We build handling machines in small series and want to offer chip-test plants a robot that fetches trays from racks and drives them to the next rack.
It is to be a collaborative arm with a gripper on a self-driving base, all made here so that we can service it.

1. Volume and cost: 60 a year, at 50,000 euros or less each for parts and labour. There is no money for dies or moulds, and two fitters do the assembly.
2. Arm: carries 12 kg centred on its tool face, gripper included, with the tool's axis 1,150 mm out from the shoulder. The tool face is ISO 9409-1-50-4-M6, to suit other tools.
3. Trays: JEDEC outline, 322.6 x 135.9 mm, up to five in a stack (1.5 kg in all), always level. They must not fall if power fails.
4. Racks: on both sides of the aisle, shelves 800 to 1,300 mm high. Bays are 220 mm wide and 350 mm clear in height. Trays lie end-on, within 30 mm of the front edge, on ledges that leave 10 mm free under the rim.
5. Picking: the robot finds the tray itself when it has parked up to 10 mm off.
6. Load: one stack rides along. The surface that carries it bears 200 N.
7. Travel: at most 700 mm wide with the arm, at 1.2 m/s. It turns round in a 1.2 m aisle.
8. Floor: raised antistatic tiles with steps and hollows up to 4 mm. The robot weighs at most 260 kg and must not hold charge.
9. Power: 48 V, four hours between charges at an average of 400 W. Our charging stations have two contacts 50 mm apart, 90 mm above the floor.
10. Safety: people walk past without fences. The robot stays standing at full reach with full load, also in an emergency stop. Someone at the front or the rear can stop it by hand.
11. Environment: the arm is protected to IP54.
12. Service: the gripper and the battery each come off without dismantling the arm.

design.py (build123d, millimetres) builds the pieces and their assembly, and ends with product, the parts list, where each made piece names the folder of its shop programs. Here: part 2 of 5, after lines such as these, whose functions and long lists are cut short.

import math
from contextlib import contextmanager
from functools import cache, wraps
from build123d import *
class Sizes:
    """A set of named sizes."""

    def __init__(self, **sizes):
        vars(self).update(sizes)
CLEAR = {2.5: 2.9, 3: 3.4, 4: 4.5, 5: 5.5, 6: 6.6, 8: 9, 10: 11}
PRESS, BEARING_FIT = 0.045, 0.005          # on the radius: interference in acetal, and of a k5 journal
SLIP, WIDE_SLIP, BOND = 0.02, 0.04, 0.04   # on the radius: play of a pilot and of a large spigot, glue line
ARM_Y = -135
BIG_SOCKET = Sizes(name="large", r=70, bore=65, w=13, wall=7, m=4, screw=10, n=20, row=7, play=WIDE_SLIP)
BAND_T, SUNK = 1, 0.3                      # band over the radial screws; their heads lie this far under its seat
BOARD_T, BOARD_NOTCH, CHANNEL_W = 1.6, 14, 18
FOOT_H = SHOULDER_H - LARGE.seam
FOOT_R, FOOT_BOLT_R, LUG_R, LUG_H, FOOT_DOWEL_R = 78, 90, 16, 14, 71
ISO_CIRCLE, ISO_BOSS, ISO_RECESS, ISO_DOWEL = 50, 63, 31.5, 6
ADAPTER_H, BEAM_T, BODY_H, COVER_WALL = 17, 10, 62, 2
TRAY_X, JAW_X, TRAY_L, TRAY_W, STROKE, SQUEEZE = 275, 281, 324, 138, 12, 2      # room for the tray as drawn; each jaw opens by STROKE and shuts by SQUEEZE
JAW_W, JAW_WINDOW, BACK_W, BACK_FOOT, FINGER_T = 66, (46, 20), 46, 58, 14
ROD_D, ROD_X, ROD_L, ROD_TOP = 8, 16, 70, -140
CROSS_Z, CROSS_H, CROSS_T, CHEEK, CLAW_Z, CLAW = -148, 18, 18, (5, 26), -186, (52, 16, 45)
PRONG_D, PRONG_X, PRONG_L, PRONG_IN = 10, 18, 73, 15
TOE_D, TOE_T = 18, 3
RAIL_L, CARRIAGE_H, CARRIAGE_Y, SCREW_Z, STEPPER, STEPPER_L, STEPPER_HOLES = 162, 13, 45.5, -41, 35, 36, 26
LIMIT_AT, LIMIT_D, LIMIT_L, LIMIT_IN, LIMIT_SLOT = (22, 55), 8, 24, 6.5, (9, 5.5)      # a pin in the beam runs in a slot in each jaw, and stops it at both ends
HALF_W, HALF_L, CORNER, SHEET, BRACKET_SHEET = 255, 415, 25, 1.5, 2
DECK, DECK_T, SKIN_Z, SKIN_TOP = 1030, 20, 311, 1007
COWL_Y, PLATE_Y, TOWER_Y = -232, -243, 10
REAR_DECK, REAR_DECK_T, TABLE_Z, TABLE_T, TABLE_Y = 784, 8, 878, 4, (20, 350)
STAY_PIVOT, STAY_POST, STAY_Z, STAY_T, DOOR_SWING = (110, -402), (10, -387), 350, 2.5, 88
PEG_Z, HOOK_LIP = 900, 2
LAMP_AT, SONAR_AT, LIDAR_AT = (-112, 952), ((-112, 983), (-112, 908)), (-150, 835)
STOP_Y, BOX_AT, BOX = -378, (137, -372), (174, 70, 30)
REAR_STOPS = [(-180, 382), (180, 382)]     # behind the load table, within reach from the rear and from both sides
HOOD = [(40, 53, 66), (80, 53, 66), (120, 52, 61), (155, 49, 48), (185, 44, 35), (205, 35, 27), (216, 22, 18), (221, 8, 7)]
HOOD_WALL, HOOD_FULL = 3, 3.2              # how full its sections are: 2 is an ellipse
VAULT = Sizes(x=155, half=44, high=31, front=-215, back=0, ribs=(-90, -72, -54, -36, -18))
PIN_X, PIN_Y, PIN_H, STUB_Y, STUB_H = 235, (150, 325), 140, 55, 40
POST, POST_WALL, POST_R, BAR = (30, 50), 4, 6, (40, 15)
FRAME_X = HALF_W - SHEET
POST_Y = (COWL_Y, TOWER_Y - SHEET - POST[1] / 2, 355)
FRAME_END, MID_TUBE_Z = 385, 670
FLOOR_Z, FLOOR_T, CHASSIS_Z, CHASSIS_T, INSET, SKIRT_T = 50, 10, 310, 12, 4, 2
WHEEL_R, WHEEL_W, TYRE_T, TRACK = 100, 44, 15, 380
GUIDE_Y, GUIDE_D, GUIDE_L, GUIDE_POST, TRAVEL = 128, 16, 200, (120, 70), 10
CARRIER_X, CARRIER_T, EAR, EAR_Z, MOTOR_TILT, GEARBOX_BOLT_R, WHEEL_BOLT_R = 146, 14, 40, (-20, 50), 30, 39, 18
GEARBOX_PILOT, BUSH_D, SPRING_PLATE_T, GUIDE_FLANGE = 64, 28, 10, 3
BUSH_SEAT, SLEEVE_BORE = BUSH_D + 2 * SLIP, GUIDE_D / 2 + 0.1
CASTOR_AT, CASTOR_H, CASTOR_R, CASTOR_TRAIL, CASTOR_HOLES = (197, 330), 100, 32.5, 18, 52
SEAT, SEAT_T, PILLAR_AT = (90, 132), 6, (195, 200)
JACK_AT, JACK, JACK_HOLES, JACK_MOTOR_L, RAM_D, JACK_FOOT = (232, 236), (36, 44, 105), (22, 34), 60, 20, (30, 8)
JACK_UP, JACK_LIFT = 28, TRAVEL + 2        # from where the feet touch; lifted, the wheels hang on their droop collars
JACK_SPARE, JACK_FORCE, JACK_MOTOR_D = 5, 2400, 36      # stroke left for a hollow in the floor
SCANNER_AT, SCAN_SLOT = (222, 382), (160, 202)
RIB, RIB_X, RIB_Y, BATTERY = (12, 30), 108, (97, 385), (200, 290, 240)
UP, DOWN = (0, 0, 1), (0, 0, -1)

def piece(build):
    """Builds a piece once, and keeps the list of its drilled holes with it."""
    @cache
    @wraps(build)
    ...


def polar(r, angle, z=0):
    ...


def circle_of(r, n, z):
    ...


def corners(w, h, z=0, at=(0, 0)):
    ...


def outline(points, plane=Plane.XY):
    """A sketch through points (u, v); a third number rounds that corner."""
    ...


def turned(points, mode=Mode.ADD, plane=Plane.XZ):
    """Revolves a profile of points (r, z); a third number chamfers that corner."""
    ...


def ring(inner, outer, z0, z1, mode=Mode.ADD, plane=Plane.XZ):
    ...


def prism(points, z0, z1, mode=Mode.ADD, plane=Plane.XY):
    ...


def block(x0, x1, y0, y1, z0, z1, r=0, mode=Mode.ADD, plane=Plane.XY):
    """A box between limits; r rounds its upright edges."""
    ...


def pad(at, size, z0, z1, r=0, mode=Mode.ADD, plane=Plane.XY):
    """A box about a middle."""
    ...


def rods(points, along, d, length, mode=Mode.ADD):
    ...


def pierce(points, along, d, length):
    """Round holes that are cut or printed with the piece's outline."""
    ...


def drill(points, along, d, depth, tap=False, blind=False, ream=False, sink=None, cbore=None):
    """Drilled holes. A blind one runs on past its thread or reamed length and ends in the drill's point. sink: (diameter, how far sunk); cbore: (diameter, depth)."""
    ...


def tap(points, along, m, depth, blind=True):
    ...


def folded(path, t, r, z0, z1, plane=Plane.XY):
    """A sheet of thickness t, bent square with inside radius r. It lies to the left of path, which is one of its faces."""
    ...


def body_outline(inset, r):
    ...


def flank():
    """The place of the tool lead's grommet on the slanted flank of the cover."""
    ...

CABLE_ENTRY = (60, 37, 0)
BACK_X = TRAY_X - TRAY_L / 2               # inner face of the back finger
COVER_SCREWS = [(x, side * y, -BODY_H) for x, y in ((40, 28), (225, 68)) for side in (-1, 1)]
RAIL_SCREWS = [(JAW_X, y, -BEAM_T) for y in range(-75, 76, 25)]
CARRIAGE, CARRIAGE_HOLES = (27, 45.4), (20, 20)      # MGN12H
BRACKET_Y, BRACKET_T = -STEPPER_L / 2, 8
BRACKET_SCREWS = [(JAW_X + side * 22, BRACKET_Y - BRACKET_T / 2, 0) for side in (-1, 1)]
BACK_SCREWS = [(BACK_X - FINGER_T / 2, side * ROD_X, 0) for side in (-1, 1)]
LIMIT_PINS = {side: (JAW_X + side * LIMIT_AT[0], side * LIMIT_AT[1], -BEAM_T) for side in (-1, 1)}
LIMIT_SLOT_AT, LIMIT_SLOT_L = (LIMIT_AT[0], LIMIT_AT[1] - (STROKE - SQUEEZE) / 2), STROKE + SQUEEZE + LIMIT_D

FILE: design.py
@piece
def make_gripper_beam():
    with BuildPart() as part:
        prism(body_outline(COVER_WALL + 0.4, 2), -BEAM_T, 0)
        block(135, 212, -62, 62, -BEAM_T, -4, 10, Mode.SUBTRACT)
        pierce([(0, 0, 0)], DOWN, ISO_RECESS, BEAM_T)
        drill(circle_of(ISO_CIRCLE / 2, 4, -BEAM_T), UP, CLEAR[6], BEAM_T)
        drill([(ISO_CIRCLE / 2, 0, -BEAM_T)], UP, ISO_DOWEL + 0.05, BEAM_T, ream=True)
        tap(RAIL_SCREWS + [(x, y, -BEAM_T) for x, y, _ in COVER_SCREWS], UP, 3, 6.5)
        drill(list(LIMIT_PINS.values()), UP, LIMIT_D, LIMIT_IN, ream=True, blind=True)
        drill([CABLE_ENTRY], DOWN, 16.5, BEAM_T)
        drill(BRACKET_SCREWS, DOWN, CLEAR[4], BEAM_T, cbore=(8, 4.5))
        drill(BACK_SCREWS, DOWN, CLEAR[5], BEAM_T, cbore=(10, 5.5))
    return part.part


@piece
def make_gripper_cover():
    with BuildPart() as part:
        prism(body_outline(0, 2), -BODY_H, 0)
        prism(body_outline(COVER_WALL, 1), COVER_WALL - BODY_H, 0, Mode.SUBTRACT)
        rods(COVER_SCREWS, UP, 11, BODY_H - BEAM_T)
        pierce(COVER_SCREWS, UP, 7, BODY_H - BEAM_T - 3)
        pierce(COVER_SCREWS, UP, 3.6, BODY_H)
        pierce(circle_of(ISO_CIRCLE / 2, 4, -BODY_H), UP, 12, COVER_WALL)      # for the flange's screws and their key
        pad((BACK_X - FINGER_T / 2, 0), (FINGER_T + 2, BACK_FOOT + 2), -BODY_H, -BODY_H + 3, 1, Mode.SUBTRACT)
        for side in (-1, 1):
            pad((JAW_X, side * (TRAY_W / 2 + 6)), (JAW_W + 2, 24), -BODY_H, 0, mode=Mode.SUBTRACT)
        pierce([flank().origin], -flank().z_dir, 16, COVER_WALL + 1)
    return part.part


@piece
def make_rail():
    """Profile rail MGN12, hanging from z = 0."""
    with BuildPart() as part:
        prism([(-6, 0), (6, 0), (6, -4), (5, -5), (6, -6), (6, -8), (-6, -8), (-6, -6), (-5, -5), (-6, -4)], -RAIL_L / 2, RAIL_L / 2, plane=Plane.XZ)
        drill([(0, y, -8) for _, y, _ in RAIL_SCREWS], UP, 3.5, 8, cbore=(6, 4.5))
    return part.part


@piece
def make_carriage():
    with BuildPart() as part:
        pad((0, 0), CARRIAGE, -CARRIAGE_H, -3)
        prism([(-6.05, 0), (6.05, 0), (6.05, -4.02), (5.07, -5), (6.05, -5.98), (6.05, -8.05), (-6.05, -8.05), (-6.05, -5.98), (-5.07, -5), (-6.05, -4.02)], -25, 25, Mode.SUBTRACT, Plane.XZ)
        tap(corners(*CARRIAGE_HOLES, -CARRIAGE_H), UP, 3, 3.8)
    return part.part


JAW_TOP, JAW_UNDER, JAW_IN = -BEAM_T - CARRIAGE_H, -55, 31
LEG_SCREW_X, LEG_SCREW_SUNK = (JAW_W + JAW_WINDOW[0]) / 4, 5


def rod_holes(z, along, depth, d=ROD_D + 0.05, blind=True):
    drill([(side * ROD_X, FINGER_T / 2, z) for side in (-1, 1)], along, d, depth, ream=True, blind=blind)


@piece
def make_jaw(window=True):
    """Hangs on a carriage at +y, with the lead screw's nut in its shoulder; its two legs carry the cross block."""
    inner, (wide, high) = TRAY_W / 2, JAW_WINDOW
    with BuildPart() as part:
        prism([(JAW_IN, JAW_TOP), (JAW_IN, JAW_UNDER), (inner, JAW_UNDER, 10.5), (inner, CROSS_Z), (inner + FINGER_T, CROSS_Z), (inner + FINGER_T, JAW_TOP)],
              -JAW_W / 2, JAW_W / 2, plane=Plane.YZ)
        if window:
            pad((0, CROSS_Z), (wide, 2 * high), -inner - FINGER_T, -inner, 3.5, Mode.SUBTRACT, Plane.XZ)
        with BuildSketch(Plane.XY.offset(JAW_TOP)):
            with Locations(LIMIT_SLOT_AT):
                SlotOverall(LIMIT_SLOT_L, LIMIT_SLOT[0], rotation=90)
        extrude(amount=-LIMIT_SLOT[1], mode=Mode.SUBTRACT)
        drill([(0, JAW_IN, SCREW_Z)], (0, 1, 0), 10, inner + FINGER_T - JAW_IN, ream=True)
        drill(corners(*CARRIAGE_HOLES, JAW_UNDER, (0, CARRIAGE_Y)), UP, CLEAR[3], JAW_TOP - JAW_UNDER)
        tap([(side * LEG_SCREW_X, inner + FINGER_T / 2, CROSS_Z) for side in (-1, 1)], UP, 4, 9)
    return part.part


@piece
def make_back_finger():
    low = CROSS_Z - CROSS_H
    half = [(BACK_W / 2, -BEAM_T), (BACK_W / 2, low + 12, 4.5), (BACK_FOOT / 2, low + 12), (BACK_FOOT / 2, low)]
    with BuildPart() as part:
        prism([(-x, *rest) for x, *rest in half] + half[::-1], -FINGER_T, 0, plane=Plane.XZ)
        tap([(side * ROD_X, FINGER_T / 2, -BEAM_T) for side in (-1, 1)], DOWN, 5, 13)
        rod_holes(low, UP, ROD_TOP - low)
    return part.part


@piece
def make_cross_block():
    """Closes a jaw's window and holds its rods; its cheek, at +x, guards them against the rack."""
    half = JAW_W / 2 + 1
    with BuildPart() as part:
        pad((CHEEK[0] / 2, FINGER_T / 2), (2 * half + CHEEK[0], CROSS_T), -CROSS_H - CHEEK[1], 0, 2)
        pad((0, FINGER_T / 2), (2 * half, CROSS_T), -CROSS_H - CHEEK[1], -CROSS_H, mode=Mode.SUBTRACT)
        rod_holes(0, DOWN, CROSS_H, blind=False)
        drill([(side * LEG_SCREW_X, FINGER_T / 2, -CROSS_H) for side in (-1, 1)], UP, CLEAR[4], CROSS_H, cbore=(8, LEG_SCREW_SUNK))
    return part.part


@piece
def make_claw():
    """Set to height on the two rods, it holds the two pins whose flanks, at y = 0, meet the tray."""
    wide, thick, high = CLAW
    with BuildPart() as part:
        block(-wide / 2, wide / 2, FINGER_T - thick, FINGER_T, -high, 0, 2)
        rod_holes(0, DOWN, CLAW_Z - ROD_TOP + ROD_L, ROD_D + 0.1)
        drill([(side * PRONG_X, PRONG_D / 2, -high) for side in (-1, 1)], UP, PRONG_D + 0.05, PRONG_IN, ream=True, blind=True)
        for side in (-1, 1):
            tap([(side * wide / 2, FINGER_T / 2, -14)], (-side, 0, 0), 4, wide / 2 - ROD_X - 3, blind=False)
    return part.part


@piece
def make_finger_pin():
    with BuildPart() as part:
        turned([(0, 0), (PRONG_D / 2, 0, 0.3), (PRONG_D / 2, PRONG_L, 0.5), (0, PRONG_L)])
        tap([(0, 0, 0)], UP, 3, 7)
    return part.part


@piece
def make_finger_toe():
    """Screwed under a pin, it reaches under the tray's rim."""
    with BuildPart() as part:
        rods([(0, 0, 0)], DOWN, TOE_D, TOE_T)
        drill([(0, 0, -TOE_T)], UP, CLEAR[3], TOE_T, sink=(2.24 * 3, SUNK))
    return part.part


@piece
def make_stepper_bracket():
    """Straddles the rail; its motor face is y = 0, its top z = 0."""
    z = SCREW_Z + BEAM_T
    with BuildPart() as part:
        prism([(-28, 0), (-28, z - STEPPER / 2, 3), (28, z - STEPPER / 2, 3), (28, 0), (16, 0), (16, -14.5, 4.5), (-16, -14.5, 4.5), (-16, 0)], 0, BRACKET_T, plane=Plane.XZ)
        pierce([(0, 0, z)], (0, -1, 0), 22.1, BRACKET_T)
        drill([(x, -BRACKET_T, z + dz) for x, dz, _ in corners(STEPPER_HOLES, STEPPER_HOLES)], (0, 1, 0), CLEAR[3], BRACKET_T)  # NEMA 14
        tap([(x - JAW_X, -BRACKET_T / 2, 0) for x, _, _ in BRACKET_SCREWS], DOWN, 4, 8)
    return part.part


@piece
def make_stepper():
    """NEMA 14; its face is z = 0."""
    with BuildPart() as part:
        pad((0, 0), (STEPPER, STEPPER), -STEPPER_L, 0, 2)
        rods([(0, 0, 0)], UP, 22, 2)
        pierce([(0, 0, 2)], DOWN, 6.08, STEPPER_L + 2)
        pierce([(0, 0, 10.05 - STEPPER_L / 2)], DOWN, 14.4, 20.1)
        tap(corners(STEPPER_HOLES, STEPPER_HOLES), DOWN, 3, 5)
        block(-STEPPER / 2 - 5, -STEPPER / 2, -9, 9, -STEPPER_L + 4, -4)
    return part.part


@piece
def make_lead_screw():
    """The stepper's rotor, with a right-hand thread on one end and a left-hand one on the other."""
    with BuildPart() as part:
        turned([(0, -66), (3, -66, 0.5), (3, -10), (7, -10), (7, 10), (3, 10), (3, 66, 0.5), (0, 66)])
    return part.part


@piece
def make_lead_nut():
    with BuildPart() as part:
        turned([(3.04, 2), (6.5, 2), (6.5, 0), (5 - SLIP, 0), (5 - SLIP, -14, 0.5), (3.04, -14)])
    return part.part


# ---------------------------------------------------------------- chassis

PLATE = (2 * (HALF_W - INSET), 2 * (HALF_L - INSET))
GUIDES = [(TRACK / 2, -GUIDE_Y), (TRACK / 2, GUIDE_Y), GUIDE_POST]
LOWER_SCREWS = [((x, -PLATE[1] / 2), (0, 1, 0)) for x in (-100, 100)] + [((PLATE[0] / 2, y), (-1, 0, 0)) for y in (-200, 0, 200)]
UPPER_SCREWS = [((x, -PLATE[1] / 2), (0, 1, 0)) for x in (-170, 170)] + [((side * PLATE[0] / 2, y), (-side, 0, 0)) for side in (-1, 1) for y in (-30, -293, -324)]
CHARGE_Y, CHARGE_BLOCK, CONTACT_X, CONTACT_Z = -397, (130, 24, 68), 25, 90
CHARGE_SCREWS = [(side * 54, CHARGE_Y, FLOOR_Z) for side in (-1, 1)]
BATTERY_Y, BATTERY_LUGS, DRIVER_Y, STRAP_AT = sum(RIB_Y) / 2 + 3, 200, -262, (0, 40, FLOOR_Z - FLOOR_T)
CASTOR_BAY, CASTOR_PLATE_T = 110, 4
JACKS, JACK_DRIVER_Y = corners(2 * JACK_AT[0], 2 * JACK_AT[1]), -222
GUIDE_SEAT = (28, 0.5)                     # spot faces under the rods, cut in one plane after welding
GUIDE_Z = FLOOR_Z - GUIDE_SEAT[1]
DROOP_L = WHEEL_R + EAR_Z[0] - TRAVEL - GUIDE_Z
GUARD_X, GUARD_Y = TRACK / 2 + WHEEL_W / 2 + 4, GUIDE_Y + EAR / 2 + 4
WHEEL_GUARD_SCREWS = [((GUARD_X, y), (-1, 0, 0)) for y in (-80, 80)] + [((182, side * GUARD_Y), (0, -side, 0)) for side in (-1, 1)]
SHELF_SCREWS = [(0, -14), (0, 14)]
SCANNER_SCREWS, SCANNER_LEADS = [(14, -14), (14, 14)], (20, 37)


def edge_screws(screws, z, turns=(1, -1), out=0):
    """Places and ways of a skirt's screws, and of its twin's half a turn round."""
    points = [(k * (x - w[0] * out), k * (y - w[1] * out), z) for k in turns for (x, y), w in screws]
    return points, [(k * w[0], k * w[1], 0) for k in turns for _, w in screws]


@piece
def make_floor_plate():
    low = FLOOR_Z - FLOOR_T
    with BuildPart() as part:
        pad((0, 0), PLATE, low, FLOOR_Z, CORNER - INSET)
        for x, y, _ in corners(PLATE[0], 2 * CASTOR_AT[1]):      # room for the castors to swivel
            pad((x, y), (PLATE[0] - 2 * CASTOR_AT[0] + CASTOR_BAY, CASTOR_BAY), low, FLOOR_Z, CASTOR_BAY / 2 - 1, Mode.SUBTRACT)
        for s in (-1, 1):      # an unbolted wheel comes out downward
            prism([(s * x, y, 6) for x, y in ((134, -50), (162, -50), (162, -104), (221, -104), (221, 104), (162, 104), (162, 50), (134, 50))], low, FLOOR_Z, Mode.SUBTRACT)
        drill([(s * x, y, FLOOR_Z) for s in (-1, 1) for x, y in GUIDES], DOWN, CLEAR[8], FLOOR_T, cbore=GUIDE_SEAT)
        for x, y, _ in JACKS:
            pierce([(x, y, low)], UP, RAM_D + 2, FLOOR_T)
            drill(corners(*JACK_HOLES, FLOOR_Z, (x, y)), DOWN, CLEAR[5], FLOOR_T)
        drill(corners(2 * PILLAR_AT[0], 2 * PILLAR_AT[1], FLOOR_Z), DOWN, CLEAR[10], FLOOR_T)
        tap(CHARGE_SCREWS + [(*STRAP_AT[:2], FLOOR_Z)], DOWN, 6, FLOOR_T, blind=False)
        tap([(x, y + DRIVER_Y, FLOOR_Z) for x, y, _ in ears(WHEEL_DRIVER)], DOWN, 4, FLOOR_T, blind=False)
        tap(*edge_screws(LOWER_SCREWS, FLOOR_Z - FLOOR_T / 2), 5, 10)
    return part.part


@piece
def make_long_rib():
    with BuildPart() as part:
        block(-RIB[0] / 2, RIB[0] / 2, *RIB_Y, 0, RIB[1])
        tap([(0, BATTERY_Y + s * BATTERY_LUGS / 2, RIB[1]) for s in (-1, 1)], DOWN, 6, 12)
    return part.part


@piece
def make_cross_rib():
    with BuildPart() as part:
        block(-RIB_X - RIB[0] / 2, RIB_X + RIB[0] / 2, RIB_Y[0] - RIB[0], RIB_Y[0], 0, RIB[1])
    return part.part


@piece
def make_castor_seat():
    half, top = SEAT[1] / 2, CASTOR_H + SEAT_T
    with BuildPart() as part:
        folded([(half, FLOOR_Z), (half, top), (-half, top), (-half, FLOOR_Z)], SEAT_T, 8, -SEAT[0] / 2, SEAT[0] / 2, Plane.YZ)
        tap(corners(CASTOR_HOLES, CASTOR_HOLES, top), DOWN, 6, SEAT_T, blind=False)
        tap([(*p, top) for p in SHELF_SCREWS], DOWN, 5, SEAT_T, blind=False)
    return part.part


@piece
def make_castor_plate():
    with BuildPart() as part:
        pad((0, 0), (70, 70), CASTOR_H - CASTOR_PLATE_T, CASTOR_H, 8)
        turned([(0, CASTOR_H - 2), (16, CASTOR_H - 2), (16, CASTOR_H - 9), (22, CASTOR_H - 9), (22, CASTOR_H - 14), (0, CASTOR_H - 14)])
        drill(corners(CASTOR_HOLES, CASTOR_HOLES, CASTOR_H), DOWN, CLEAR[6], 5)
    return part.part


@piece
def make_castor_fork():
    under = CASTOR_H - 19
    with BuildPart() as part:
        turned([(0, under), (28, under, 2), (28, CASTOR_H - 5, 2), (16.05, CASTOR_H - 5), (16.05, CASTOR_H - 8.95), (22.05, CASTOR_H - 8.95), (22.05, CASTOR_H - 14.05), (0, CASTOR_H - 14.05)])
        for x in (-19, 15):
            prism([(-17, under + 1), (17, under + 1), (CASTOR_TRAIL + 14, CASTOR_R - 10, 6), (CASTOR_TRAIL - 10, CASTOR_R - 10, 6)], x, x + 4, plane=Plane.YZ)
        rods([(-20, CASTOR_TRAIL, CASTOR_R)], (1, 0, 0), 10, 40)
    return part.part


@piece
def make_castor_wheel():
    with BuildPart() as part:
        turned([(5.04, -14.9), (11, -14.9), (13, -9), (22, -9), (24, -14), (CASTOR_R, -14, 3), (CASTOR_R, 14, 3), (24, 14), (22, 9), (13, 9), (11, 14.9), (5.04, 14.9)])
    return part.part


@piece
def make_jack():
    """Case of a parking jack, with its motor toward -x; it stays under the scanners' plane."""
    with BuildPart() as part:
        pad((0, 0), JACK[:2], FLOOR_Z, FLOOR_Z + JACK[2], 3)
        rods([(-JACK[0] / 2, 0, FLOOR_Z + JACK[2] - 20)], (-1, 0, 0), JACK_MOTOR_D, JACK_MOTOR_L)
        pierce([(0, 0, FLOOR_Z)], UP, RAM_D + 0.08, JACK[2] - 5)
        tap(corners(*JACK_HOLES, FLOOR_Z), UP, 5, 12)
    return part.part


@piece
def make_jack_ram():
    top = FLOOR_Z + JACK[2] - JACK_UP - 7
    with BuildPart() as part:
        turned([(0, JACK_FOOT[1]), (RAM_D / 2, JACK_FOOT[1], 0.5), (RAM_D / 2, top, 0.5), (0, top)])
        tap([(0, 0, JACK_FOOT[1])], UP, 8, 15)
    return part.part


@piece
def make_jack_foot():
    d, high = JACK_FOOT
    with BuildPart() as part:
        turned([(0, 0), (d / 2, 0, 0.5), (d / 2, high, 1.5), (4, high), (4, high + 12, 0.6), (0, high + 12)])
    return part.part


@piece
def make_guide_rod():
    with BuildPart() as part:
        turned([(0, 0), (GUIDE_D / 2, 0, 0.5), (GUIDE_D / 2, GUIDE_L, 0.5), (0, GUIDE_L)])
        tap([(0, 0, 0), (0, 0, GUIDE_L)], [UP, DOWN], 8, 18)
        for side in (-1, 1):      # spanner flats, above the bushing's travel
            pad((side * GUIDE_D / 2, 0), (2, GUIDE_D), GUIDE_L - 40, GUIDE_L - 30, mode=Mode.SUBTRACT)
    return part.part


def about_x(r, n, x):
    return [(x, y, z) for y, z, _ in circle_of(r, n, 0)]


@piece
def make_wheel_carrier():
    """Its origin lies on the axle, amid the vehicle."""
    lobe, reach = GEARBOX_BOLT_R + 8, GUIDE_Y + EAR / 2
    with BuildPart() as part:
        prism([(-reach, EAR_Z[1]), (-reach, EAR_Z[0]), (-lobe, EAR_Z[0], 12), (-20, -lobe, 12), (20, -lobe, 12), (lobe, EAR_Z[0], 12), (reach, EAR_Z[0]), (reach, EAR_Z[1])],
              CARRIER_X, TRACK / 2 + EAR / 2, plane=Plane.YZ)
        block(CARRIER_X + CARRIER_T, HALF_W, EAR - reach, reach - EAR, -lobe, EAR_Z[1], mode=Mode.SUBTRACT)
        pierce([(CARRIER_X, 0, 0)], (1, 0, 0), GEARBOX_PILOT, CARRIER_T)
        pierce([(TRACK / 2, s * GUIDE_Y, EAR_Z[0]) for s in (-1, 1)], UP, BUSH_SEAT, EAR_Z[1] - EAR_Z[0])
        drill(about_x(GEARBOX_BOLT_R, 6, CARRIER_X + CARRIER_T), (-1, 0, 0), CLEAR[5], CARRIER_T)
    return part.part


WHEEL_WEB, SPEED_GLAND = (-10, 0), (0, 206, -67)


@piece
def make_gearmotor():
    """Right-angle gearbox with its servo along +y; z = 0 is its flange."""
    with BuildPart() as part:
        turned([(0, -100), (35, -100, 4), (35, -34), (32, -34), (32, -10), (45, -10), (45, 0), (32 - SLIP, 0), (32 - SLIP, 13, 0.5), (25.05, 13), (25.05, 6.05), (28.05, 6.05), (28.05, -20.05), (0, -20.05)])
        block(-30, 30, -97, -37, -165, -20, 6, plane=Plane.XZ)
        block(-28, 28, -95, -39, -200, -165, 12, plane=Plane.XZ)
        rods([(0, y, -39) for y in (140, 182)], UP, 16, 6)
        rods([SPEED_GLAND], (0, -1, 0), 14, 6)
        tap([polar(GEARBOX_BOLT_R, a) for a in range(30, 360, 60)], DOWN, 5, 10, blind=False)
    return part.part


@piece
def make_gearmotor_output():
    face = TRACK / 2 + WHEEL_WEB[0] - CARRIER_X
    with BuildPart() as part:
        turned([(0, -20), (28, -20), (28, 6), (25, 6), (25, face), (10 - SLIP, face), (10 - SLIP, face + 6, 0.5), (0, face + 6)])
        tap(circle_of(WHEEL_BOLT_R, 6, face), DOWN, 6, 13)
    return part.part


@piece
def make_wheel():
    rim, half = WHEEL_R - TYRE_T - BOND, WHEEL_W / 2
    with BuildPart() as part:
        turned([(10, WHEEL_WEB[0], 0.5), (75, WHEEL_WEB[0], 2), (75, -half), (rim, -half, 1), (rim, half, 1), (75, half), (75, WHEEL_WEB[1], 2), (10, WHEEL_WEB[1])])
        drill(circle_of(WHEEL_BOLT_R, 6, WHEEL_WEB[1]), DOWN, CLEAR[6], 10)
        drill(circle_of(50, 6, WHEEL_WEB[1]), DOWN, 25, 10)
    return part.part


@piece
def make_tyre():
    with BuildPart() as part:
        revolve(outline([(WHEEL_R - TYRE_T, -WHEEL_W / 2), (WHEEL_R, -WHEEL_W / 2, 4), (WHEEL_R, WHEEL_W / 2, 4), (WHEEL_R - TYRE_T, WHEEL_W / 2)], Plane.XZ), Axis.Z)
    return part.part


# 8.8 N/mm and 234 N each: a tyre bears 540 N, and at a friction of 0.6 passes 32 N m, more than its brake gives
SPRING = Sizes(outer=36, wire=4, coils=9, free=123, fitted=GUIDE_Z + GUIDE_L - GUIDE_FLANGE - WHEEL_R - EAR_Z[1])


@piece
def make_wheel_spring():
    with BuildPart() as part:
        ring(SPRING.outer / 2 - SPRING.wire, SPRING.outer / 2, 0, SPRING.fitted)
    return part.part


@piece
def make_droop_collar():
    """Lies on the floor plate round a rod, and ends the carrier's travel down."""
    with BuildPart() as part:
        turned([(SLEEVE_BORE, 0, 0.5), (13, 0, 1), (13, DROOP_L, 1), (SLEEVE_BORE, DROOP_L, 0.5)])
    return part.part


@piece
def make_spring_guide():
    """Ends the carrier's travel up; the spring holds it by its flange."""
    seat = SPRING.fitted - TRAVEL
    with BuildPart() as part:
        turned([(SLEEVE_BORE, 0, 0.5), (13, 0, 1), (13, seat), (SPRING.outer / 2, seat), (SPRING.outer / 2, seat + GUIDE_FLANGE, 0.5), (SLEEVE_BORE, seat + GUIDE_FLANGE, 0.5)])
    return part.part


@piece
def make_spring_plate():
    half = SPRING_PLATE_T / 2
    with BuildPart() as part:
        prism([(GUARD_X, -GUARD_Y, 12), (GUARD_X, GUARD_Y, 12), (165, GUARD_Y, 12), (102, 85, 12), (102, 50, 12), (166, -GUARD_Y, 12)], -half, half)
        prism([(192, -70, 8), (192, 95, 8), (150, 60, 8), (172, -70, 8)], -half, half, Mode.SUBTRACT)
        drill([(x, y, half) for x, y in GUIDES], DOWN, CLEAR[8], SPRING_PLATE_T)
        tap(*edge_screws(WHEEL_GUARD_SCREWS, 0, (1,)), 5, 10)
    return part.part


SPRING_PLATE_Z = GUIDE_Z + GUIDE_L + SPRING_PLATE_T / 2


@piece
def make_wheel_guard():
    """Hangs round a wheel unit, and shuts it off from the scanners' slot."""
    inner = CARRIER_X + CARRIER_T + 2
    with BuildPart() as part:
        folded([(inner, GUARD_Y), (GUARD_X, GUARD_Y), (GUARD_X, -GUARD_Y), (inner, -GUARD_Y)], SKIRT_T, 2, FLOOR_Z + 3, SPRING_PLATE_Z + 10)
        pierce(*edge_screws(WHEEL_GUARD_SCREWS, SPRING_PLATE_Z, (1,), SKIRT_T), 6, SKIRT_T)
    return part.part


@piece
def make_pillar():
    length = CHASSIS_Z - CHASSIS_T - FLOOR_Z
    with BuildPart() as part:
        turned([(0, 0), (17, 0, 1), (17, length, 1), (0, length)])
        tap([(0, 0, 0), (0, 0, length)], [UP, DOWN], 10, 23)
    return part.part


BAR_HOLE_X, SILL_BOLTS = 226, (-340, -130, 60, 290)
CONTROLLER_Y = 235


@piece
def make_chassis_deck():
    low = CHASSIS_Z - CHASSIS_T
    with BuildPart() as part:
        pad((0, 0), PLATE, low, CHASSIS_Z, CORNER - INSET)
        block(-170, 170, -375, -275, low, CHASSIS_Z, 20, Mode.SUBTRACT)
        block(-110, 110, -170, 50, low, CHASSIS_Z, 20, Mode.SUBTRACT)
        drill(corners(2 * PILLAR_AT[0], 2 * PILLAR_AT[1], CHASSIS_Z), DOWN, CLEAR[10], CHASSIS_T)
        tap([(s * BAR_HOLE_X, y, CHASSIS_Z) for s in (-1, 1) for y in SILL_BOLTS], DOWN, 8, CHASSIS_T, blind=False)
        tap([(x, y + CONTROLLER_Y, CHASSIS_Z) for x, y, _ in ears(ARM_CONTROLLER)], DOWN, 4, CHASSIS_T, blind=False)
        tap([(x, y + JACK_DRIVER_Y, CHASSIS_Z) for x, y, _ in ears(JACK_DRIVER)], DOWN, 4, CHASSIS_T, blind=False)
        drill([(*STAY_POST, CHASSIS_Z)], DOWN, CLEAR[8], CHASSIS_T)
        tap(*edge_screws(UPPER_SCREWS, CHASSIS_Z - CHASSIS_T / 2), 5, 10)
    return part.part


SKIRT_X, SKIRT_Y = PLATE[0] / 2 + SKIRT_T, PLATE[1] / 2 + SKIRT_T


@piece
def make_lower_skirt(contacts):
    """One end and one side."""
    with BuildPart() as part:
        folded([(42 - SCANNER_AT[0], -SKIRT_Y), (SKIRT_X, -SKIRT_Y), (SKIRT_X, SCANNER_AT[1] - 42)], SKIRT_T, CORNER - INSET - 1, FLOOR_Z - FLOOR_T - 5, SCAN_SLOT[0])
        pierce(*edge_screws(LOWER_SCREWS, FLOOR_Z - FLOOR_T / 2, (1,), SKIRT_T), 6.5, SKIRT_T)
        if contacts:
            pad((0, CONTACT_Z), (96, 46), SKIRT_Y - SKIRT_T, SKIRT_Y, 12, Mode.SUBTRACT, Plane.XZ)
    return part.part


@piece
def make_upper_skirt():
    with BuildPart() as part:
        folded([(-SKIRT_X, -1), (-SKIRT_X, -SKIRT_Y), (SKIRT_X, -SKIRT_Y), (SKIRT_X, -1)], SKIRT_T, CORNER - INSET - 1, SCAN_SLOT[1], CHASSIS_Z)
        pierce(*edge_screws(UPPER_SCREWS, CHASSIS_Z - CHASSIS_T / 2, (1,), SKIRT_T), 6.5, SKIRT_T)
    return part.part


SHELF_REACH, SHELF_T = (SCANNER_AT[0] - CASTOR_AT[0], SCANNER_AT[1] - CASTOR_AT[1]), 5


@piece
def make_scanner_shelf():
    x, y = SHELF_REACH
    with BuildPart() as part:
        prism([(-16, -26, 6), (16, -26, 6), (x + 26, y - 26, 10), (x + 26, y + 26, 14), (x - 26, y + 26, 10), (-16, 26, 6)], 0, SHELF_T)
        pierce([(*p, 0) for p in SHELF_SCREWS], UP, 6, SHELF_T)
        pierce([(CASTOR_HOLES / 2, CASTOR_HOLES / 2, 0)], UP, 8, SHELF_T)      # clears the tip of a castor screw
        drill([(x + u, y + v, 0) for u, v in SCANNER_SCREWS], UP, CLEAR[5], SHELF_T, sink=(2.24 * 5, SUNK))
    return part.part


@piece
def make_scanner():
    with BuildPart() as part:
        turned([(0, 0), (33, 0, 2), (33, 48, 3), (24, 48), (30, 80), (31, 80), (31, 87, 2), (0, 87)])
        rods([(-30, 0, z) for z in SCANNER_LEADS], (-1, 0, 0), 14, 8)
        tap([(*p, 0) for p in SCANNER_SCREWS], UP, 5, 9)
    return part.part


@piece
def make_charge_block():
    w, t, h = CHARGE_BLOCK
    with BuildPart() as part:
        block(-w / 2, w / 2, FLOOR_Z, FLOOR_Z + h, -t / 2, t / 2, plane=Plane.XZ)
        drill([(s * CONTACT_X, -t / 2, CONTACT_Z) for s in (-1, 1)], (0, 1, 0), 14, t, ream=True)
        drill([(x, 0, FLOOR_Z + h) for x, _, _ in CHARGE_SCREWS], DOWN, 10.2, h, cbore=(13, h - 24))
    return part.part


@piece
def make_charge_contact():
    back = -CHARGE_BLOCK[1]
    with BuildPart() as part:
        turned([(0, back), (7 + PRESS, back, 0.8), (7 + PRESS, 0), (15, 0), (15, 6, 1.5), (0, 6)])
        tap([(0, 0, back)], UP, 6, 13)
    return part.part


@piece
def make_earthing_strap():
    with BuildPart() as part:
        prism([(-12, 0), (14, 0), (56, 2 - STRAP_AT[2]), (80, 2 - STRAP_AT[2]), (80, -STRAP_AT[2]), (55, -STRAP_AT[2]), (13, -2), (-12, -2)], -10, 10, plane=Plane.YZ)
        drill([(0, 0, 0)], DOWN, CLEAR[6], 2)
    return part.part


# ---------------------------------------------------------------- bought electrical units
# Size (across, along, high over the face that it stands on), and sockets: side, place along it, height, plug.

EAR_T = 2
BATTERY_PACK = Sizes(size=BATTERY, on="ribs", sockets={"main": ("-y", -40, 175, "SB50"), "charge": ("-y", 10, 100, "XT60"), "bus": ("-y", 50, 175, "JST XH 3")})
WHEEL_DRIVER = Sizes(size=(160, 110, 45), on="ears", sockets={
    "supply": ("-y", 60, 25, "XT90"), "bus": ("-y", -60, 25, "JST XH 3"), "motor 1": ("+y", -58, 22, "Mini-Fit 2x3"), "motor 2": ("+y", 58, 22, "Mini-Fit 2x3"),
    "encoder 1": ("+y", -25, 22, "Micro-Fit 2x2"), "encoder 2": ("+y", 25, 22, "Micro-Fit 2x2"), "stop": ("-y", 28, 25, "Micro-Fit 2x3"), "bus out": ("-y", -20, 25, "JST XH 3")})
JACK_DRIVER = Sizes(size=(110, 70, 32), on="ears", sockets={
    "supply": ("+y", -35, 20, "pluggable 5.08 2"), "bus": ("+y", 0, 20, "JST XH 3"), "stop": ("+y", 35, 20, "Micro-Fit 2x3"), "bus out": ("-y", 20, 20, "JST XH 3"),
    "jack 1": ("-x", 11, 22, "Micro-Fit 2x4"), "jack 2": ("-x", -11, 22, "Micro-Fit 2x4"), "jack 3": ("+x", 11, 22, "Micro-Fit 2x4"), "jack 4": ("+x", -11, 22, "Micro-Fit 2x4")})
ARM_CONTROLLER = Sizes(size=(340, 290, 180), on="ears", sockets={
    "supply": ("-y", 10, 40, "XT90"), "arm": ("-y", 0, 140, "XT60"), "lan": ("-y", 120, 140, "RJ45"), "stick": ("-y", 70, 140, "M12 12"), "tool": ("-y", -110, 140, "Mini-Fit 2"),
    "stop": ("-y", 80, 40, "M12 8"), "standby": ("-y", -75, 40, "XT30"), "signals": ("-y", -30, 140, "JST XH 5"), "camera": ("-y", 30, 140, "SMA")})
BREAKER = Sizes(size=(54, 82, 72), on="rail", sockets={"in": ("-y", 0, 45, "ferrule"), "out": ("+y", 0, 55, "ferrule"), "branch": ("+y", 0, 25, "ferrule"), "standby": ("-y", 0, 18, "ferrule"),
                                                       "jacks": ("-y", 0, 64, "ferrule")})
CONTACTOR = Sizes(size=(54, 82, 96), on="rail", sockets={
    "in": ("+y", 0, 55, "ferrule"), "coil": ("+y", 0, 84, "pluggable 3.81 4"), "arm": ("-y", 0, 40, "ferrule"), "wheels": ("-y", 0, 75, "ferrule")})
CONVERTER = Sizes(size=(50, 124, 105), on="rail", sockets={"in": ("+y", 0, 25, "ferrule"), "out": ("+y", 0, 75, "pluggable 5.08 2")})
SAFETY = Sizes(size=(112, 100, 100), on="rail", sockets={
    "scanner 1": ("-y", -25, 50, "Micro-Fit 2x4"), "scanner 2": ("-y", 15, 50, "Micro-Fit 2x4"), "coil": ("+y", -40, 84, "pluggable 3.81 4"), "supply": ("+y", -40, 50, "pluggable 3.81 2"),
    "stop": ("+y", 38, 84, "pluggable 3.81 4"), "lidar 1": ("+y", 0, 30, "Micro-Fit 2x2"), "lidar 2": ("+y", 35, 30, "Micro-Fit 2x2"),
    "arm": ("-y", -42, 25, "Micro-Fit 2x4"), "wheels": ("-y", 20, 82, "Micro-Fit 2x3"), "jacks": ("-y", -20, 82, "Micro-Fit 2x3"), "bus": ("+y", -15, 66, "JST XH 3"),
    "speed 1": ("-y", -12, 12, "Micro-Fit 2x3"), "speed 2": ("-y", 18, 12, "Micro-Fit 2x3"), "rear stops": ("+y", 12, 58, "pluggable 3.81 4")})
COMPUTER = Sizes(size=(170, 110, 55), on="ears", sockets={
    "supply": ("-x", -35, 30, "pluggable 5.08 2"), "bus": ("-x", 5, 30, "JST XH 3"), "lan": ("+y", -60, 20, "RJ45"),
    "screen": ("+x", 0, 35, "USB-C"), "camera": ("+x", 35, 35, "USB-A"), "ports": ("+x", -35, 35, "USB-C"), "safety": ("-y", 60, 42, "JST XH 3"),
    "scanner 1": ("-y", -68, 36, "RJ45"), "scanner 2": ("-y", 18, 36, "RJ45")})

ROUTER = Sizes(size=(90, 70, 32), on="ears", sockets={
    "supply": ("-x", 18, 18, "pluggable 3.81 2"), "computer": ("-x", -15, 18, "RJ45"), "arm": ("+y", 0, 18, "RJ45"), "antenna 1": ("+y", -32, 18, "SMA"), "antenna 2": ("+y", 32, 18, "SMA")})
SIDES = {"+x": (1, 0, 0), "-x": (-1, 0, 0), "+y": (0, 1, 0), "-y": (0, -1, 0)}
SOCKET_H, DIN_RAIL = 3, (35, 7.5, 400)      # rail to EN 60715


def ears(u, z=0):
    return corners(u.size[0] + 16, u.size[1] - 24, z)


def socket_plane(u, name):
    side, along, high, _ = u.sockets[name]
    out = Vector(SIDES[side])
    row = Vector(abs(out.Y), abs(out.X))
    return Plane(Vector(out.X * u.size[0] / 2, out.Y * u.size[1] / 2, high) + row * along + out * SOCKET_H, x_dir=row, z_dir=out)


@piece
def make_unit(u):
    w, h, d = u.size
    with BuildPart() as part:
        pad((0, 0), (w, h), 2 * (u.on == "rail"), d, 3)
        if u.on == "rail":
            prism([(-16.9, 0), (16.9, 0), (16.9, 6.5), (17.5, 6.5), (17.5, 7.5), (-17.5, 7.5), (-17.5, 6.5), (-16.9, 6.5)], -w, w, Mode.SUBTRACT, Plane.YZ)
            pad((0, 0), (w - 12, 45), d, d + 5, 2)
        elif u.on == "ears":
            pad((0, 0), (w + 28, h - 8), 0, EAR_T, 3)
            drill(ears(u), UP, CLEAR[4], EAR_T)
            with Locations((0, 0, d)), GridLocations(w / 9, 1, 8, 1):
                Box(w / 20, h - 16, 6, mode=Mode.SUBTRACT)
        else:
            for s in (-1, 1):
                pad((0, s * BATTERY_LUGS / 2), (2 * RIB_X + 14, 30), RIB[1], RIB[1] + 3, 3)
            drill(corners(2 * RIB_X, BATTERY_LUGS, RIB[1]), UP, CLEAR[6], 3)
        for name, (*_, plug) in u.sockets.items():
            pad((0, 0), {"SB50": (38, 18), "ferrule": (36, 14), "XT90": (24, 13)}.get(plug, (18, 14)), -SOCKET_H, 0, 1, plane=socket_plane(u, name))
    return part.part


@piece
def make_din_rail():
    w, h, length = DIN_RAIL
    with BuildPart() as part:
        half = [(13.5, 0), (13.5, h - 1), (w / 2, h - 1), (w / 2, h), (12.5, h), (12.5, 1)]
        prism(half + [(-y, z) for y, z in half[::-1]], -length / 2, length / 2, plane=Plane.YZ)
        drill([(x, 0, 0) for x in RAIL_HOLES], UP, CLEAR[4], 1)
    return part.part


# The electrical plate; places are (x, z).
PANEL_T, PANEL_Z, RAIL_Z, RAIL_HOLES = 6, (355, 870), 470, (-190, -20, 194)
PANEL_Y = POST_Y[0] - POST[1] / 2 - PANEL_T
COMPUTER_AT, ROUTER_AT, IO_AT, IO_BOARD, IO_POST = (40, 680), (120, 800), (-160, 680), (90, 130), 12
POST_X = FRAME_X - POST[0] / 2
PANEL_SCREWS = (420, 625, 830)
CABLE_WINDOWS = [(-160, 800), (150, 585)]


@piece
def make_electrical_plate():
    with BuildPart() as part:
        block(-FRAME_X + 5, FRAME_X - 5, *PANEL_Z, -PANEL_T, 0, 5)
        for at in CABLE_WINDOWS:
            pad(at, (100, 50), -PANEL_T, 0, 20, Mode.SUBTRACT)
        drill([(s * POST_X, z, 0) for s in (-1, 1) for z in PANEL_SCREWS], DOWN, 5.5, PANEL_T)
        units = [(x + at[0], y + at[1], 0) for u, at in ((COMPUTER, COMPUTER_AT), (ROUTER, ROUTER_AT)) for x, y, _ in ears(u)]
        tap(units + [(x, RAIL_Z, 0) for x in RAIL_HOLES], DOWN, 4, PANEL_T, blind=False)
        tap(corners(IO_BOARD[0] - 10, IO_BOARD[1] - 10, 0, IO_AT), DOWN, 3, PANEL_T, blind=False)
    return part.part


@piece
def make_distribution_board():
    with BuildPart() as part:
        pad((0, 0), IO_BOARD, 0, BOARD_T, 3)
        pierce(corners(IO_BOARD[0] - 10, IO_BOARD[1] - 10), UP, 3.2, BOARD_T)
    return part.part


# ---------------------------------------------------------------- frame

SILL_TOP, TOP_BAR, REAR_BAR = CHASSIS_Z + BAR[1], DECK - DECK_T - BAR[1], REAR_DECK - REAR_DECK_T - BAR[1]
COWL_SCREWS = [(COWL_Y - 12, 400), (COWL_Y - 12, 850), (-365, CHASSIS_Z + BAR[1] / 2)]
SIDE_SCREWS = [(COWL_Y + 12, z) for z in (526, 759, 783, 975)] + [(TOWER_Y - 14, z) for z in (526, 975)]
WRAP_SCREWS = [(y, z + BAR[1] / 2) for y in (35, 315) for z in (CHASSIS_Z, REAR_BAR)]
BACK_PANEL_SCREWS = (810, 945)
PLATE_BOLTS, COVER_BOLTS, REAR_BOLTS = (-226, -143, -60), (-365, -280), (60, 290)
NUT_RELIEF = Sizes(wide=36, deep=7, r=6)   # the upper sensor's nut rises into the top bar when a side panel is lifted off its hooks


@piece
def make_frame_post(k):
    """Posts under the front and back of the arm plate (0, 1) and at the rear (2); z is the height over the floor."""
    top = REAR_BAR if k == 2 else TOP_BAR
    with BuildPart() as part:
        pad((0, 0), POST, SILL_TOP, top, POST_R)
        pad((0, 0), (POST[0] - 2 * POST_WALL, POST[1] - 2 * POST_WALL), SILL_TOP, top, POST_R - POST_WALL, Mode.SUBTRACT)
        mine = [(y - POST_Y[k], z) for y, z in COWL_SCREWS + SIDE_SCREWS if abs(y - POST_Y[k]) < POST[1] / 2]
        for s in (-1, 1) if mine else ():
            tap([(s * POST[0] / 2, y, z) for y, z in mine], (-s, 0, 0), 4, POST_WALL, blind=False)
        if k < 2:      # a screw's head is the peg for the side panel's hook
            tap([(0, (1 - 2 * k) * POST[1] / 2, PEG_Z)], (0, 2 * k - 1, 0), 6, POST_WALL, blind=False)
        if k == 0:
            tap([(0, -POST[1] / 2, z) for z in PANEL_SCREWS], (0, 1, 0), 4, POST_WALL, blind=False)
        if k == 1:
            tap([(0, POST[1] / 2, z) for z in BACK_PANEL_SCREWS], (0, -1, 0), 4, POST_WALL, blind=False)
    return part.part


def flat_bar(y0, y1, edge_holes):
    block(FRAME_X - BAR[0], FRAME_X, y0, y1, -BAR[1] / 2, BAR[1] / 2)
    if edge_holes:
        tap([(FRAME_X, y, 0) for y in edge_holes], (-1, 0, 0), 4, 8)


@piece
def make_sill_bar():
    with BuildPart() as part:
        flat_bar(-FRAME_END, FRAME_END, [y for y, z in COWL_SCREWS + WRAP_SCREWS if z < SILL_TOP])
        drill([(BAR_HOLE_X, y, BAR[1] / 2) for y in SILL_BOLTS], DOWN, 10, BAR[1])
    return part.part


@piece
def make_top_bar():
    with BuildPart() as part:
        flat_bar(-FRAME_END, TOWER_Y - SHEET, [])
        pad((FRAME_X, SONAR_AT[0][0]), (2 * NUT_RELIEF.deep, NUT_RELIEF.wide), -BAR[1] / 2, BAR[1] / 2, NUT_RELIEF.r, Mode.SUBTRACT)
        tap([(BAR_HOLE_X, y, BAR[1] / 2) for y in PLATE_BOLTS], DOWN, 8, BAR[1], blind=False)
        drill([(BAR_HOLE_X, y, BAR[1] / 2) for y in COVER_BOLTS], DOWN, 7.5, BAR[1])
    return part.part


@piece
def make_rear_bar():
    with BuildPart() as part:
        flat_bar(TOWER_Y - SHEET, FRAME_END, [y for y, z in WRAP_SCREWS if z > SILL_TOP])
        tap([(BAR_HOLE_X, y, BAR[1] / 2) for y in REAR_BOLTS], DOWN, 6, BAR[1], blind=False)
    return part.part


@piece
def make_cross_tube():
    half = FRAME_X - POST[0]
    with BuildPart() as part:
        pad((0, 0), POST, -half, half, POST_R, plane=Plane.YZ)
        pad((0, 0), (POST[0] - 2 * POST_WALL, POST[1] - 2 * POST_WALL), -half, half, POST_R - POST_WALL, Mode.SUBTRACT, Plane.YZ)
        drill([(0, 0, -POST[1] / 2)], UP, 5, POST_WALL)      # vent for welding
    return part.part


# ---------------------------------------------------------------- decks and what stands on them

HOOD_HOLE_X, HOOD_SCREWS = 162, [(125, -22), (125, 22), (200, -22), (200, 22)]
DECK_EDGE = 0.5
VAULT_SCREWS = [(VAULT.x, y, DECK) for y in (VAULT.front + 14, VAULT.back - 9)]
ANTENNAS, MARKER_AT, MARKER = [(88, -193), (206, -118)], (-209, -2), (72, 74)
MARKER_SCREWS = [(MARKER_AT[0] + s * 18, MARKER_AT[1] - 18, DECK) for s in (-1, 1)]
BOX_SCREWS = [(BOX_AT[0] + s * 60, BOX_AT[1], DECK) for s in (-1, 1)]
COVER_SKIN, STOP_SKIN = 8, 3               # the stop button clamps 6 at most, with its shroud
STOP_HOLE, STOP_WELL = 22.5, 44            # IEC 60947-5-1; room for its nut


@piece
def make_arm_plate():
    with BuildPart() as part:
        block(-HALF_W, HALF_W, PLATE_Y, TOWER_Y, DECK - DECK_T, DECK, 2)
        chamfer(part.edges().group_by(Axis.Z)[-1], DECK_EDGE)
        pierce([(0, ARM_Y, DECK)], DOWN, 60, DECK_T)
        pierce([(s * HOOD_HOLE_X, ARM_Y, DECK) for s in (-1, 1)], DOWN, 50, DECK_T)
        drill([(s * BAR_HOLE_X, y, DECK) for s in (-1, 1) for y in PLATE_BOLTS], DOWN, 10, DECK_T, cbore=(15, 9))
        tap([(x, y + ARM_Y, z) for x, y, z in circle_of(FOOT_BOLT_R, 4, DECK)], DOWN, 10, DECK_T, blind=False)
        drill([(s * FOOT_DOWEL_R, ARM_Y, DECK) for s in (-1, 1)], DOWN, 6, 9, ream=True, blind=True)
        tap([(-x, ARM_Y + y, DECK) for x, y in HOOD_SCREWS] + VAULT_SCREWS + MARKER_SCREWS, DOWN, 4, 8)
        tap([(*p, DECK) for p in ANTENNAS], DOWN, 8, DECK_T, blind=False)
    return part.part


COVER_EDGE, COWL_TOP = 6, 1022


@piece
def make_top_cover():
    def plan(inset):
        return [(inset - HALF_W, PLATE_Y - 0.5), (inset - HALF_W, inset - HALF_L, CORNER - inset), (HALF_W - inset, inset - HALF_L, CORNER - inset), (HALF_W - inset, PLATE_Y - 0.5)]
    with BuildPart() as part:
        prism(plan(0), COWL_TOP + 0.3, DECK)
        fillet([e for e in part.edges().group_by(Axis.Z)[-1] if e.center().Y < PLATE_Y - 1], COVER_EDGE)
        prism(plan(SHEET + 0.3), DECK - DECK_T, COWL_TOP + 0.3)
        block(-205, 205, 10 - HALF_L, PLATE_Y - 12, DECK - DECK_T, DECK - COVER_SKIN, 14, Mode.SUBTRACT)
        tap([(s * BAR_HOLE_X, y, DECK - DECK_T) for s in (-1, 1) for y in COVER_BOLTS], UP, 6, 12)
        pierce([(0, STOP_Y, DECK - STOP_SKIN)], DOWN, STOP_WELL, COVER_SKIN - STOP_SKIN)
        drill([(0, STOP_Y, DECK)], DOWN, STOP_HOLE, STOP_SKIN)
        drill([(*BOX_AT, DECK)], DOWN, 18, COVER_SKIN)
        tap(BOX_SCREWS, DOWN, 4, COVER_SKIN, blind=False)
    return part.part


def arch(plane, half, high, full):
    """A superelliptic arch that stands on the plane's x axis."""
    turns = [math.radians(a) for a in (0, 8, 22, 45, 68, 82)]
    side = [(half * math.cos(a) ** (2 / full), high * math.sin(a) ** (2 / full)) for a in turns]
    with BuildSketch(plane) as sketch:
        with BuildLine():
            add(Edge.make_spline([Vector(*p) for p in side + [(0, high)] + [(-u, v) for u, v in side[::-1]]], parameters=list(range(13))))
            Line((-half, 0), (half, 0))
        make_face()
    return sketch.sketch


@cache
def hood_body(wall=0):
    """The dome, lofted through evenly spaced arches; with wall, the room inside."""
    crown = Edge.make_spline([Vector(*row) for row in HOOD])
    rows = [(crown @ (k / 20), crown % (k / 20)) for k in range(21)]
    with BuildPart() as part:
        loft([arch(Plane((p.X - wall * math.hypot(t.Y, t.Z), 0, -wall), x_dir=(0, 1, 0), z_dir=(1, 0, 0)), p.Y - wall * t.X, p.Z + wall * (1 - t.X), HOOD_FULL) for p, t in rows])
    return part.part


HOOD_SEAT, HOOD_SEAT_D = Plane((186, 0, 35), x_dir=(0, 1, 0), z_dir=(0, 0, 1)), 28      # of the outer cable's socket


@piece
def make_cable_hood():
    """Covers the cable passage beside the foot, and runs into the foot's cone; its origin is on the arm's axis."""
    skin, room, bosses = hood_body(), hood_body(HOOD_WALL), [(*p, -HOOD_WALL) for p in HOOD_SCREWS]
    with BuildPart() as hollow:
        add(room)
        pierce(bosses, UP, 13, FOOT_H)
        pierce([HOOD_SEAT.offset(-HOOD_WALL).origin], UP, 30, 20)
    with BuildPart() as part:
        add(skin)
        rods([HOOD_SEAT.origin], DOWN, HOOD_SEAT_D, 10)
        add(hollow.part, mode=Mode.SUBTRACT)
        turned([(0, 0), (FOOT_R + 1, 0), (BIG_SOCKET.r + 1, FOOT_H - BIG_SOCKET.w), (BIG_SOCKET.r + 1, FOOT_H), (0, FOOT_H)], Mode.SUBTRACT)
        for a in (45, 135):      # clear of the foot's lugs
            with BuildSketch():
                SlotCenterToCenter(2 * FOOT_BOLT_R, 2 * LUG_R + 2, rotation=a)
            extrude(amount=LUG_H + 2, mode=Mode.SUBTRACT)
        pierce([HOOD_SEAT.origin], UP, HOOD_SEAT_D, 20)
        pierce([HOOD_SEAT.origin], DOWN, 16.4, HOOD_WALL)
        pierce([HOOD_SEAT.offset(-HOOD_WALL).origin], DOWN, 23, 20)
        pierce([(*p, HOOD_WALL) for p in HOOD_SCREWS], UP, 8, FOOT_H)
        pierce([(*p, 0) for p in HOOD_SCREWS], UP, 4.8, HOOD_WALL)
    return part.part


@piece
def make_deck_hood():
    """A ribbed vault over the spare cable passage on the foot's other side."""
    end = lambda y, wall: arch(Plane((VAULT.x, y, DECK), x_dir=(-1, 0, 0), z_dir=(0, 1, 0)), VAULT.half - wall, VAULT.high - wall, 2)
    length = VAULT.back - VAULT.front
    with BuildPart() as hollow:
        extrude(end(VAULT.front + HOOD_WALL, HOOD_WALL), length - 2 * HOOD_WALL, dir=(0, 1, 0))
        pierce(VAULT_SCREWS, UP, 14, VAULT.high)
    with BuildPart() as groove:
        extrude(end(0, -1), 3, dir=(0, 1, 0))
        extrude(end(0, 1), 3, dir=(0, 1, 0), mode=Mode.SUBTRACT)
    with BuildPart() as part:
        extrude(end(VAULT.front, 0), length, dir=(0, 1, 0))
        add(hollow.part, mode=Mode.SUBTRACT)
        with Locations(*[(0, y) for y in VAULT.ribs]):
            add(groove.part, mode=Mode.SUBTRACT)
        pierce([(x, y, z + HOOD_WALL) for x, y, z in VAULT_SCREWS], UP, 8, VAULT.high)
        pierce(VAULT_SCREWS, UP, 4.8, HOOD_WALL)
    return part.part


HOOD_PLUG_EXIT = (24, 0, 17)


@piece
def make_hood_plug():
    """Angled M12 plug: goes on along -z, and its cable leaves along +x."""
    with BuildPart() as part:
        turned([(0, 4), (6, 4), (6, 0), (7.5, 0, 0.5), (7.5, 9, 0.5), (6, 9), (6, 23, 2), (0, 23)])
        rods([HOOD_PLUG_EXIT], (-1, 0, 0), 10, HOOD_PLUG_EXIT[0])
    return part.part


KEYS_AT, KEY_T = (-198, -386), 2


@piece
def make_latch_keys():
    """The two keys of the cabinet's latches on their ring, with its snap hook."""
    with BuildPart() as part:
        with BuildSketch():
            with PolarLocations(15, 2, start_angle=160, angular_range=100):
                Circle(9)
                SlotOverall(26, 7, align=(Align.MIN, Align.CENTER))
            Circle(11)
            Circle(9, mode=Mode.SUBTRACT)
        extrude(amount=KEY_T)
        rods([(10, 0, 0)], UP, 8, 12)
        with BuildSketch(Plane.XZ.offset(-KEY_T / 2)):
            with Locations((10, 22)):
                SlotOverall(24, 11, rotation=90)
                SlotOverall(19, 6, rotation=90, mode=Mode.SUBTRACT)
        extrude(amount=KEY_T)
    return part.part


@piece
def make_hood_socket():
    with BuildPart() as part:
        turned([(0, -12), (8, -12, 0.5), (8, 0), (10, 0), (10, 2, 0.5), (6, 2), (6, 6.2, 0.5), (0, 6.2)])
    return part.part


LANDMARK, LANDMARK_Z, LANDMARK_SCREWS = (68, 62), 41, (56, 52)


@piece
def make_marker_plate():
    """Carries the landmark that the wrist camera reads."""
    with BuildPart() as part:
        folded([(-30, 0), (2, 0), (2, MARKER[1])], BRACKET_SHEET, 2, -MARKER[0] / 2, MARKER[0] / 2, Plane.YZ)
        fillet(part.edges().filter_by(Axis.Y).group_by(Axis.Z)[-1], 3)
        pierce([(x - MARKER_AT[0], y - MARKER_AT[1], 0) for x, y, _ in MARKER_SCREWS], UP, 4.8, 2)
        pierce([(x, 0, z) for x, z, _ in corners(*LANDMARK_SCREWS, 0, (0, LANDMARK_Z))], (0, 1, 0), 3.6, 2)
    return part.part


@piece
def make_landmark():
    with BuildPart() as part:
        pad((0, 0), LANDMARK, 0, 1, 2)
        pierce(corners(*LANDMARK_SCREWS), UP, 3.6, 1)
    return part.part


@piece
def make_antenna():
    with BuildPart() as part:
        turned([(0, -DECK_T - 2), (4, -DECK_T - 2), (4, 0), (5.5, 0), (5.5, 8), (4.5, 8), (4.5, 39, 2), (0, 39)])
        rods([(0, 0, 34)], (0, -1, 0), 7, 95)
    return part.part


@piece
def make_stop_button():
    with BuildPart() as part:
        revolve(outline([(0, -45), (10, -45), (10, -18), (11, -18), (11, 3), (14.5, 3), (14.5, 12), (9, 12), (9, 22), (20, 22), (20, 33, 5), (0, 35)], Plane.XZ), Axis.Z)
    return part.part


@piece
def make_stop_shroud():
    with BuildPart() as part:
        turned([(11.25, 0), (33, 0), (33, 30, 0.8), (30, 30, 0.8), (30, 3), (11.25, 3)])
    return part.part


TRAY_H, TRAY_FLOOR, TRAY_LIP, BOX_R, LID_T, LID_EDGE = 13, 5, (2, 3), 10, 3, 3


def box_plan(inset, z0, z1, mode=Mode.ADD):
    pad((0, 0), (BOX[0] - 2 * inset, BOX[1] - 2 * inset), z0, z1, BOX_R - inset, mode)


@piece
def make_stick_tray():
    """Lower half of the box round the arm's keys; its lip stands inside the lid."""
    lip, top = LID_T + 0.2, TRAY_H + TRAY_LIP[1]
    with BuildPart() as part:
        box_plan(0, 0, TRAY_H)
        box_plan(lip, TRAY_H, top)
        box_plan(lip + TRAY_LIP[0], TRAY_FLOOR, top, Mode.SUBTRACT)
        drill([(0, 0, TRAY_FLOOR)], DOWN, 18, TRAY_FLOOR)
        drill([(x - BOX_AT[0], 0, TRAY_FLOOR) for x, _, _ in BOX_SCREWS], DOWN, CLEAR[4], TRAY_FLOOR)
    return part.part


@piece
def make_stick_lid():
    with BuildPart() as part:
        box_plan(0, TRAY_H, BOX[2])
        fillet(part.edges().group_by(Axis.Z)[-1], LID_EDGE)
        box_plan(LID_T, TRAY_H, BOX[2] - LID_T, Mode.SUBTRACT)
    return part.part


@piece
def make_robot_stick():
    """The arm's row of keys: power, mode, start, stop and reset, faster, slower, brake release."""
    with BuildPart() as part:
        pad((0, 0), (140, 44), 0, 14, 10)
        rods([(x, 0, 14) for x in range(-45, 46, 15)], UP, 11, 2)
        rods([(0, 0, 0)], DOWN, 10, 14)
        drill([(x - BOX_AT[0], 0, 14) for x, _, _ in BOX_SCREWS], DOWN, CLEAR[4], 14, cbore=(8, 10))
    return part.part


TABLE_POSTS = corners(360, 240, REAR_DECK, (0, sum(TABLE_Y) / 2))
PINS = [(s * PIN_X, y) for s in (-1, 1) for y in PIN_Y]
STUBS = [(s * PIN_X, STUB_Y) for s in (-1, 1)]
PAD_T, PIN_R = 6, 6
LEG, LEG_Y, LEG_SCREWS = 12, (TABLE_Y[0] + 17, TABLE_Y[1] - 17), (800, 860)
LEGS = [(s * (HALF_W - TABLE_T - LEG / 2), y) for s in (-1, 1) for y in LEG_Y]
NEST_Y, NEST_SEAT = sum(TABLE_Y) / 2, 10   # the tray lies this high over the table, so that the claws' toes get under it
NEST = corners(260, TRAY_W + 2 * PIN_R, TABLE_Z, (0, NEST_Y)) + corners(TRAY_L + 2 * PIN_R, 96, TABLE_Z, (0, NEST_Y))


@piece
def make_rear_deck(milled=True):
    with BuildPart() as part:
        prism([(HALF_W, TOWER_Y + 1), (HALF_W, HALF_L, CORNER), (-HALF_W, HALF_L, CORNER), (-HALF_W, TOWER_Y + 1)], REAR_DECK - REAR_DECK_T, REAR_DECK)
        if milled:
            chamfer(part.edges().group_by(Axis.Z)[-1], DECK_EDGE)
        drill([(s * BAR_HOLE_X, y, REAR_DECK) for s in (-1, 1) for y in REAR_BOLTS], DOWN, 7.5, REAR_DECK_T)
        tap(TABLE_POSTS, DOWN, 6, REAR_DECK_T, blind=False)
        drill([(*p, REAR_DECK - REAR_DECK_T) for p in LEGS], UP, CLEAR[5], REAR_DECK_T, sink=(2.24 * 5, SUNK))
        pierce([(*p, REAR_DECK) for p in REAR_STOPS], DOWN, STOP_HOLE, REAR_DECK_T)
        if milled:
            pierce([(*p, REAR_DECK - STOP_SKIN) for p in REAR_STOPS], DOWN, STOP_WELL, REAR_DECK_T - STOP_SKIN)
    return part.part


@piece
def make_table_leg():
    """Stands behind a flank of the load table, and takes its screws."""
    with BuildPart() as part:
        pad((0, 0), (LEG, LEG), REAR_DECK, LEG_SCREWS[1] + 7)
        tap([(0, 0, REAR_DECK)], UP, 5, 9.5)
        tap([(LEG / 2, 0, z) for z in LEG_SCREWS], (-1, 0, 0), 4, LEG, blind=False)
    return part.part


@piece
def make_load_table():
    with BuildPart() as part:
        folded([(HALF_W, REAR_DECK + 3), (HALF_W, TABLE_Z), (-HALF_W, TABLE_Z), (-HALF_W, REAR_DECK + 3)], TABLE_T, 4, -TABLE_Y[1], -TABLE_Y[0], Plane.XZ)
        pierce([(x, y, TABLE_Z) for x, y, _ in TABLE_POSTS], DOWN, 7, TABLE_T)
        pierce([(x, y, TABLE_Z) for x, y in PINS + STUBS] + NEST, DOWN, CLEAR[5], TABLE_T)
        through_sides([(y, z) for y in LEG_Y for z in LEG_SCREWS], 5)
    return part.part


@piece
def make_tray_pin(length):
    with BuildPart() as part:
        turned([(0, 0), (PIN_R, 0, 0.3), (PIN_R, length, 1.5), (0, length)])
        tap([(0, 0, 0)], UP, 5, 10)
    return part.part
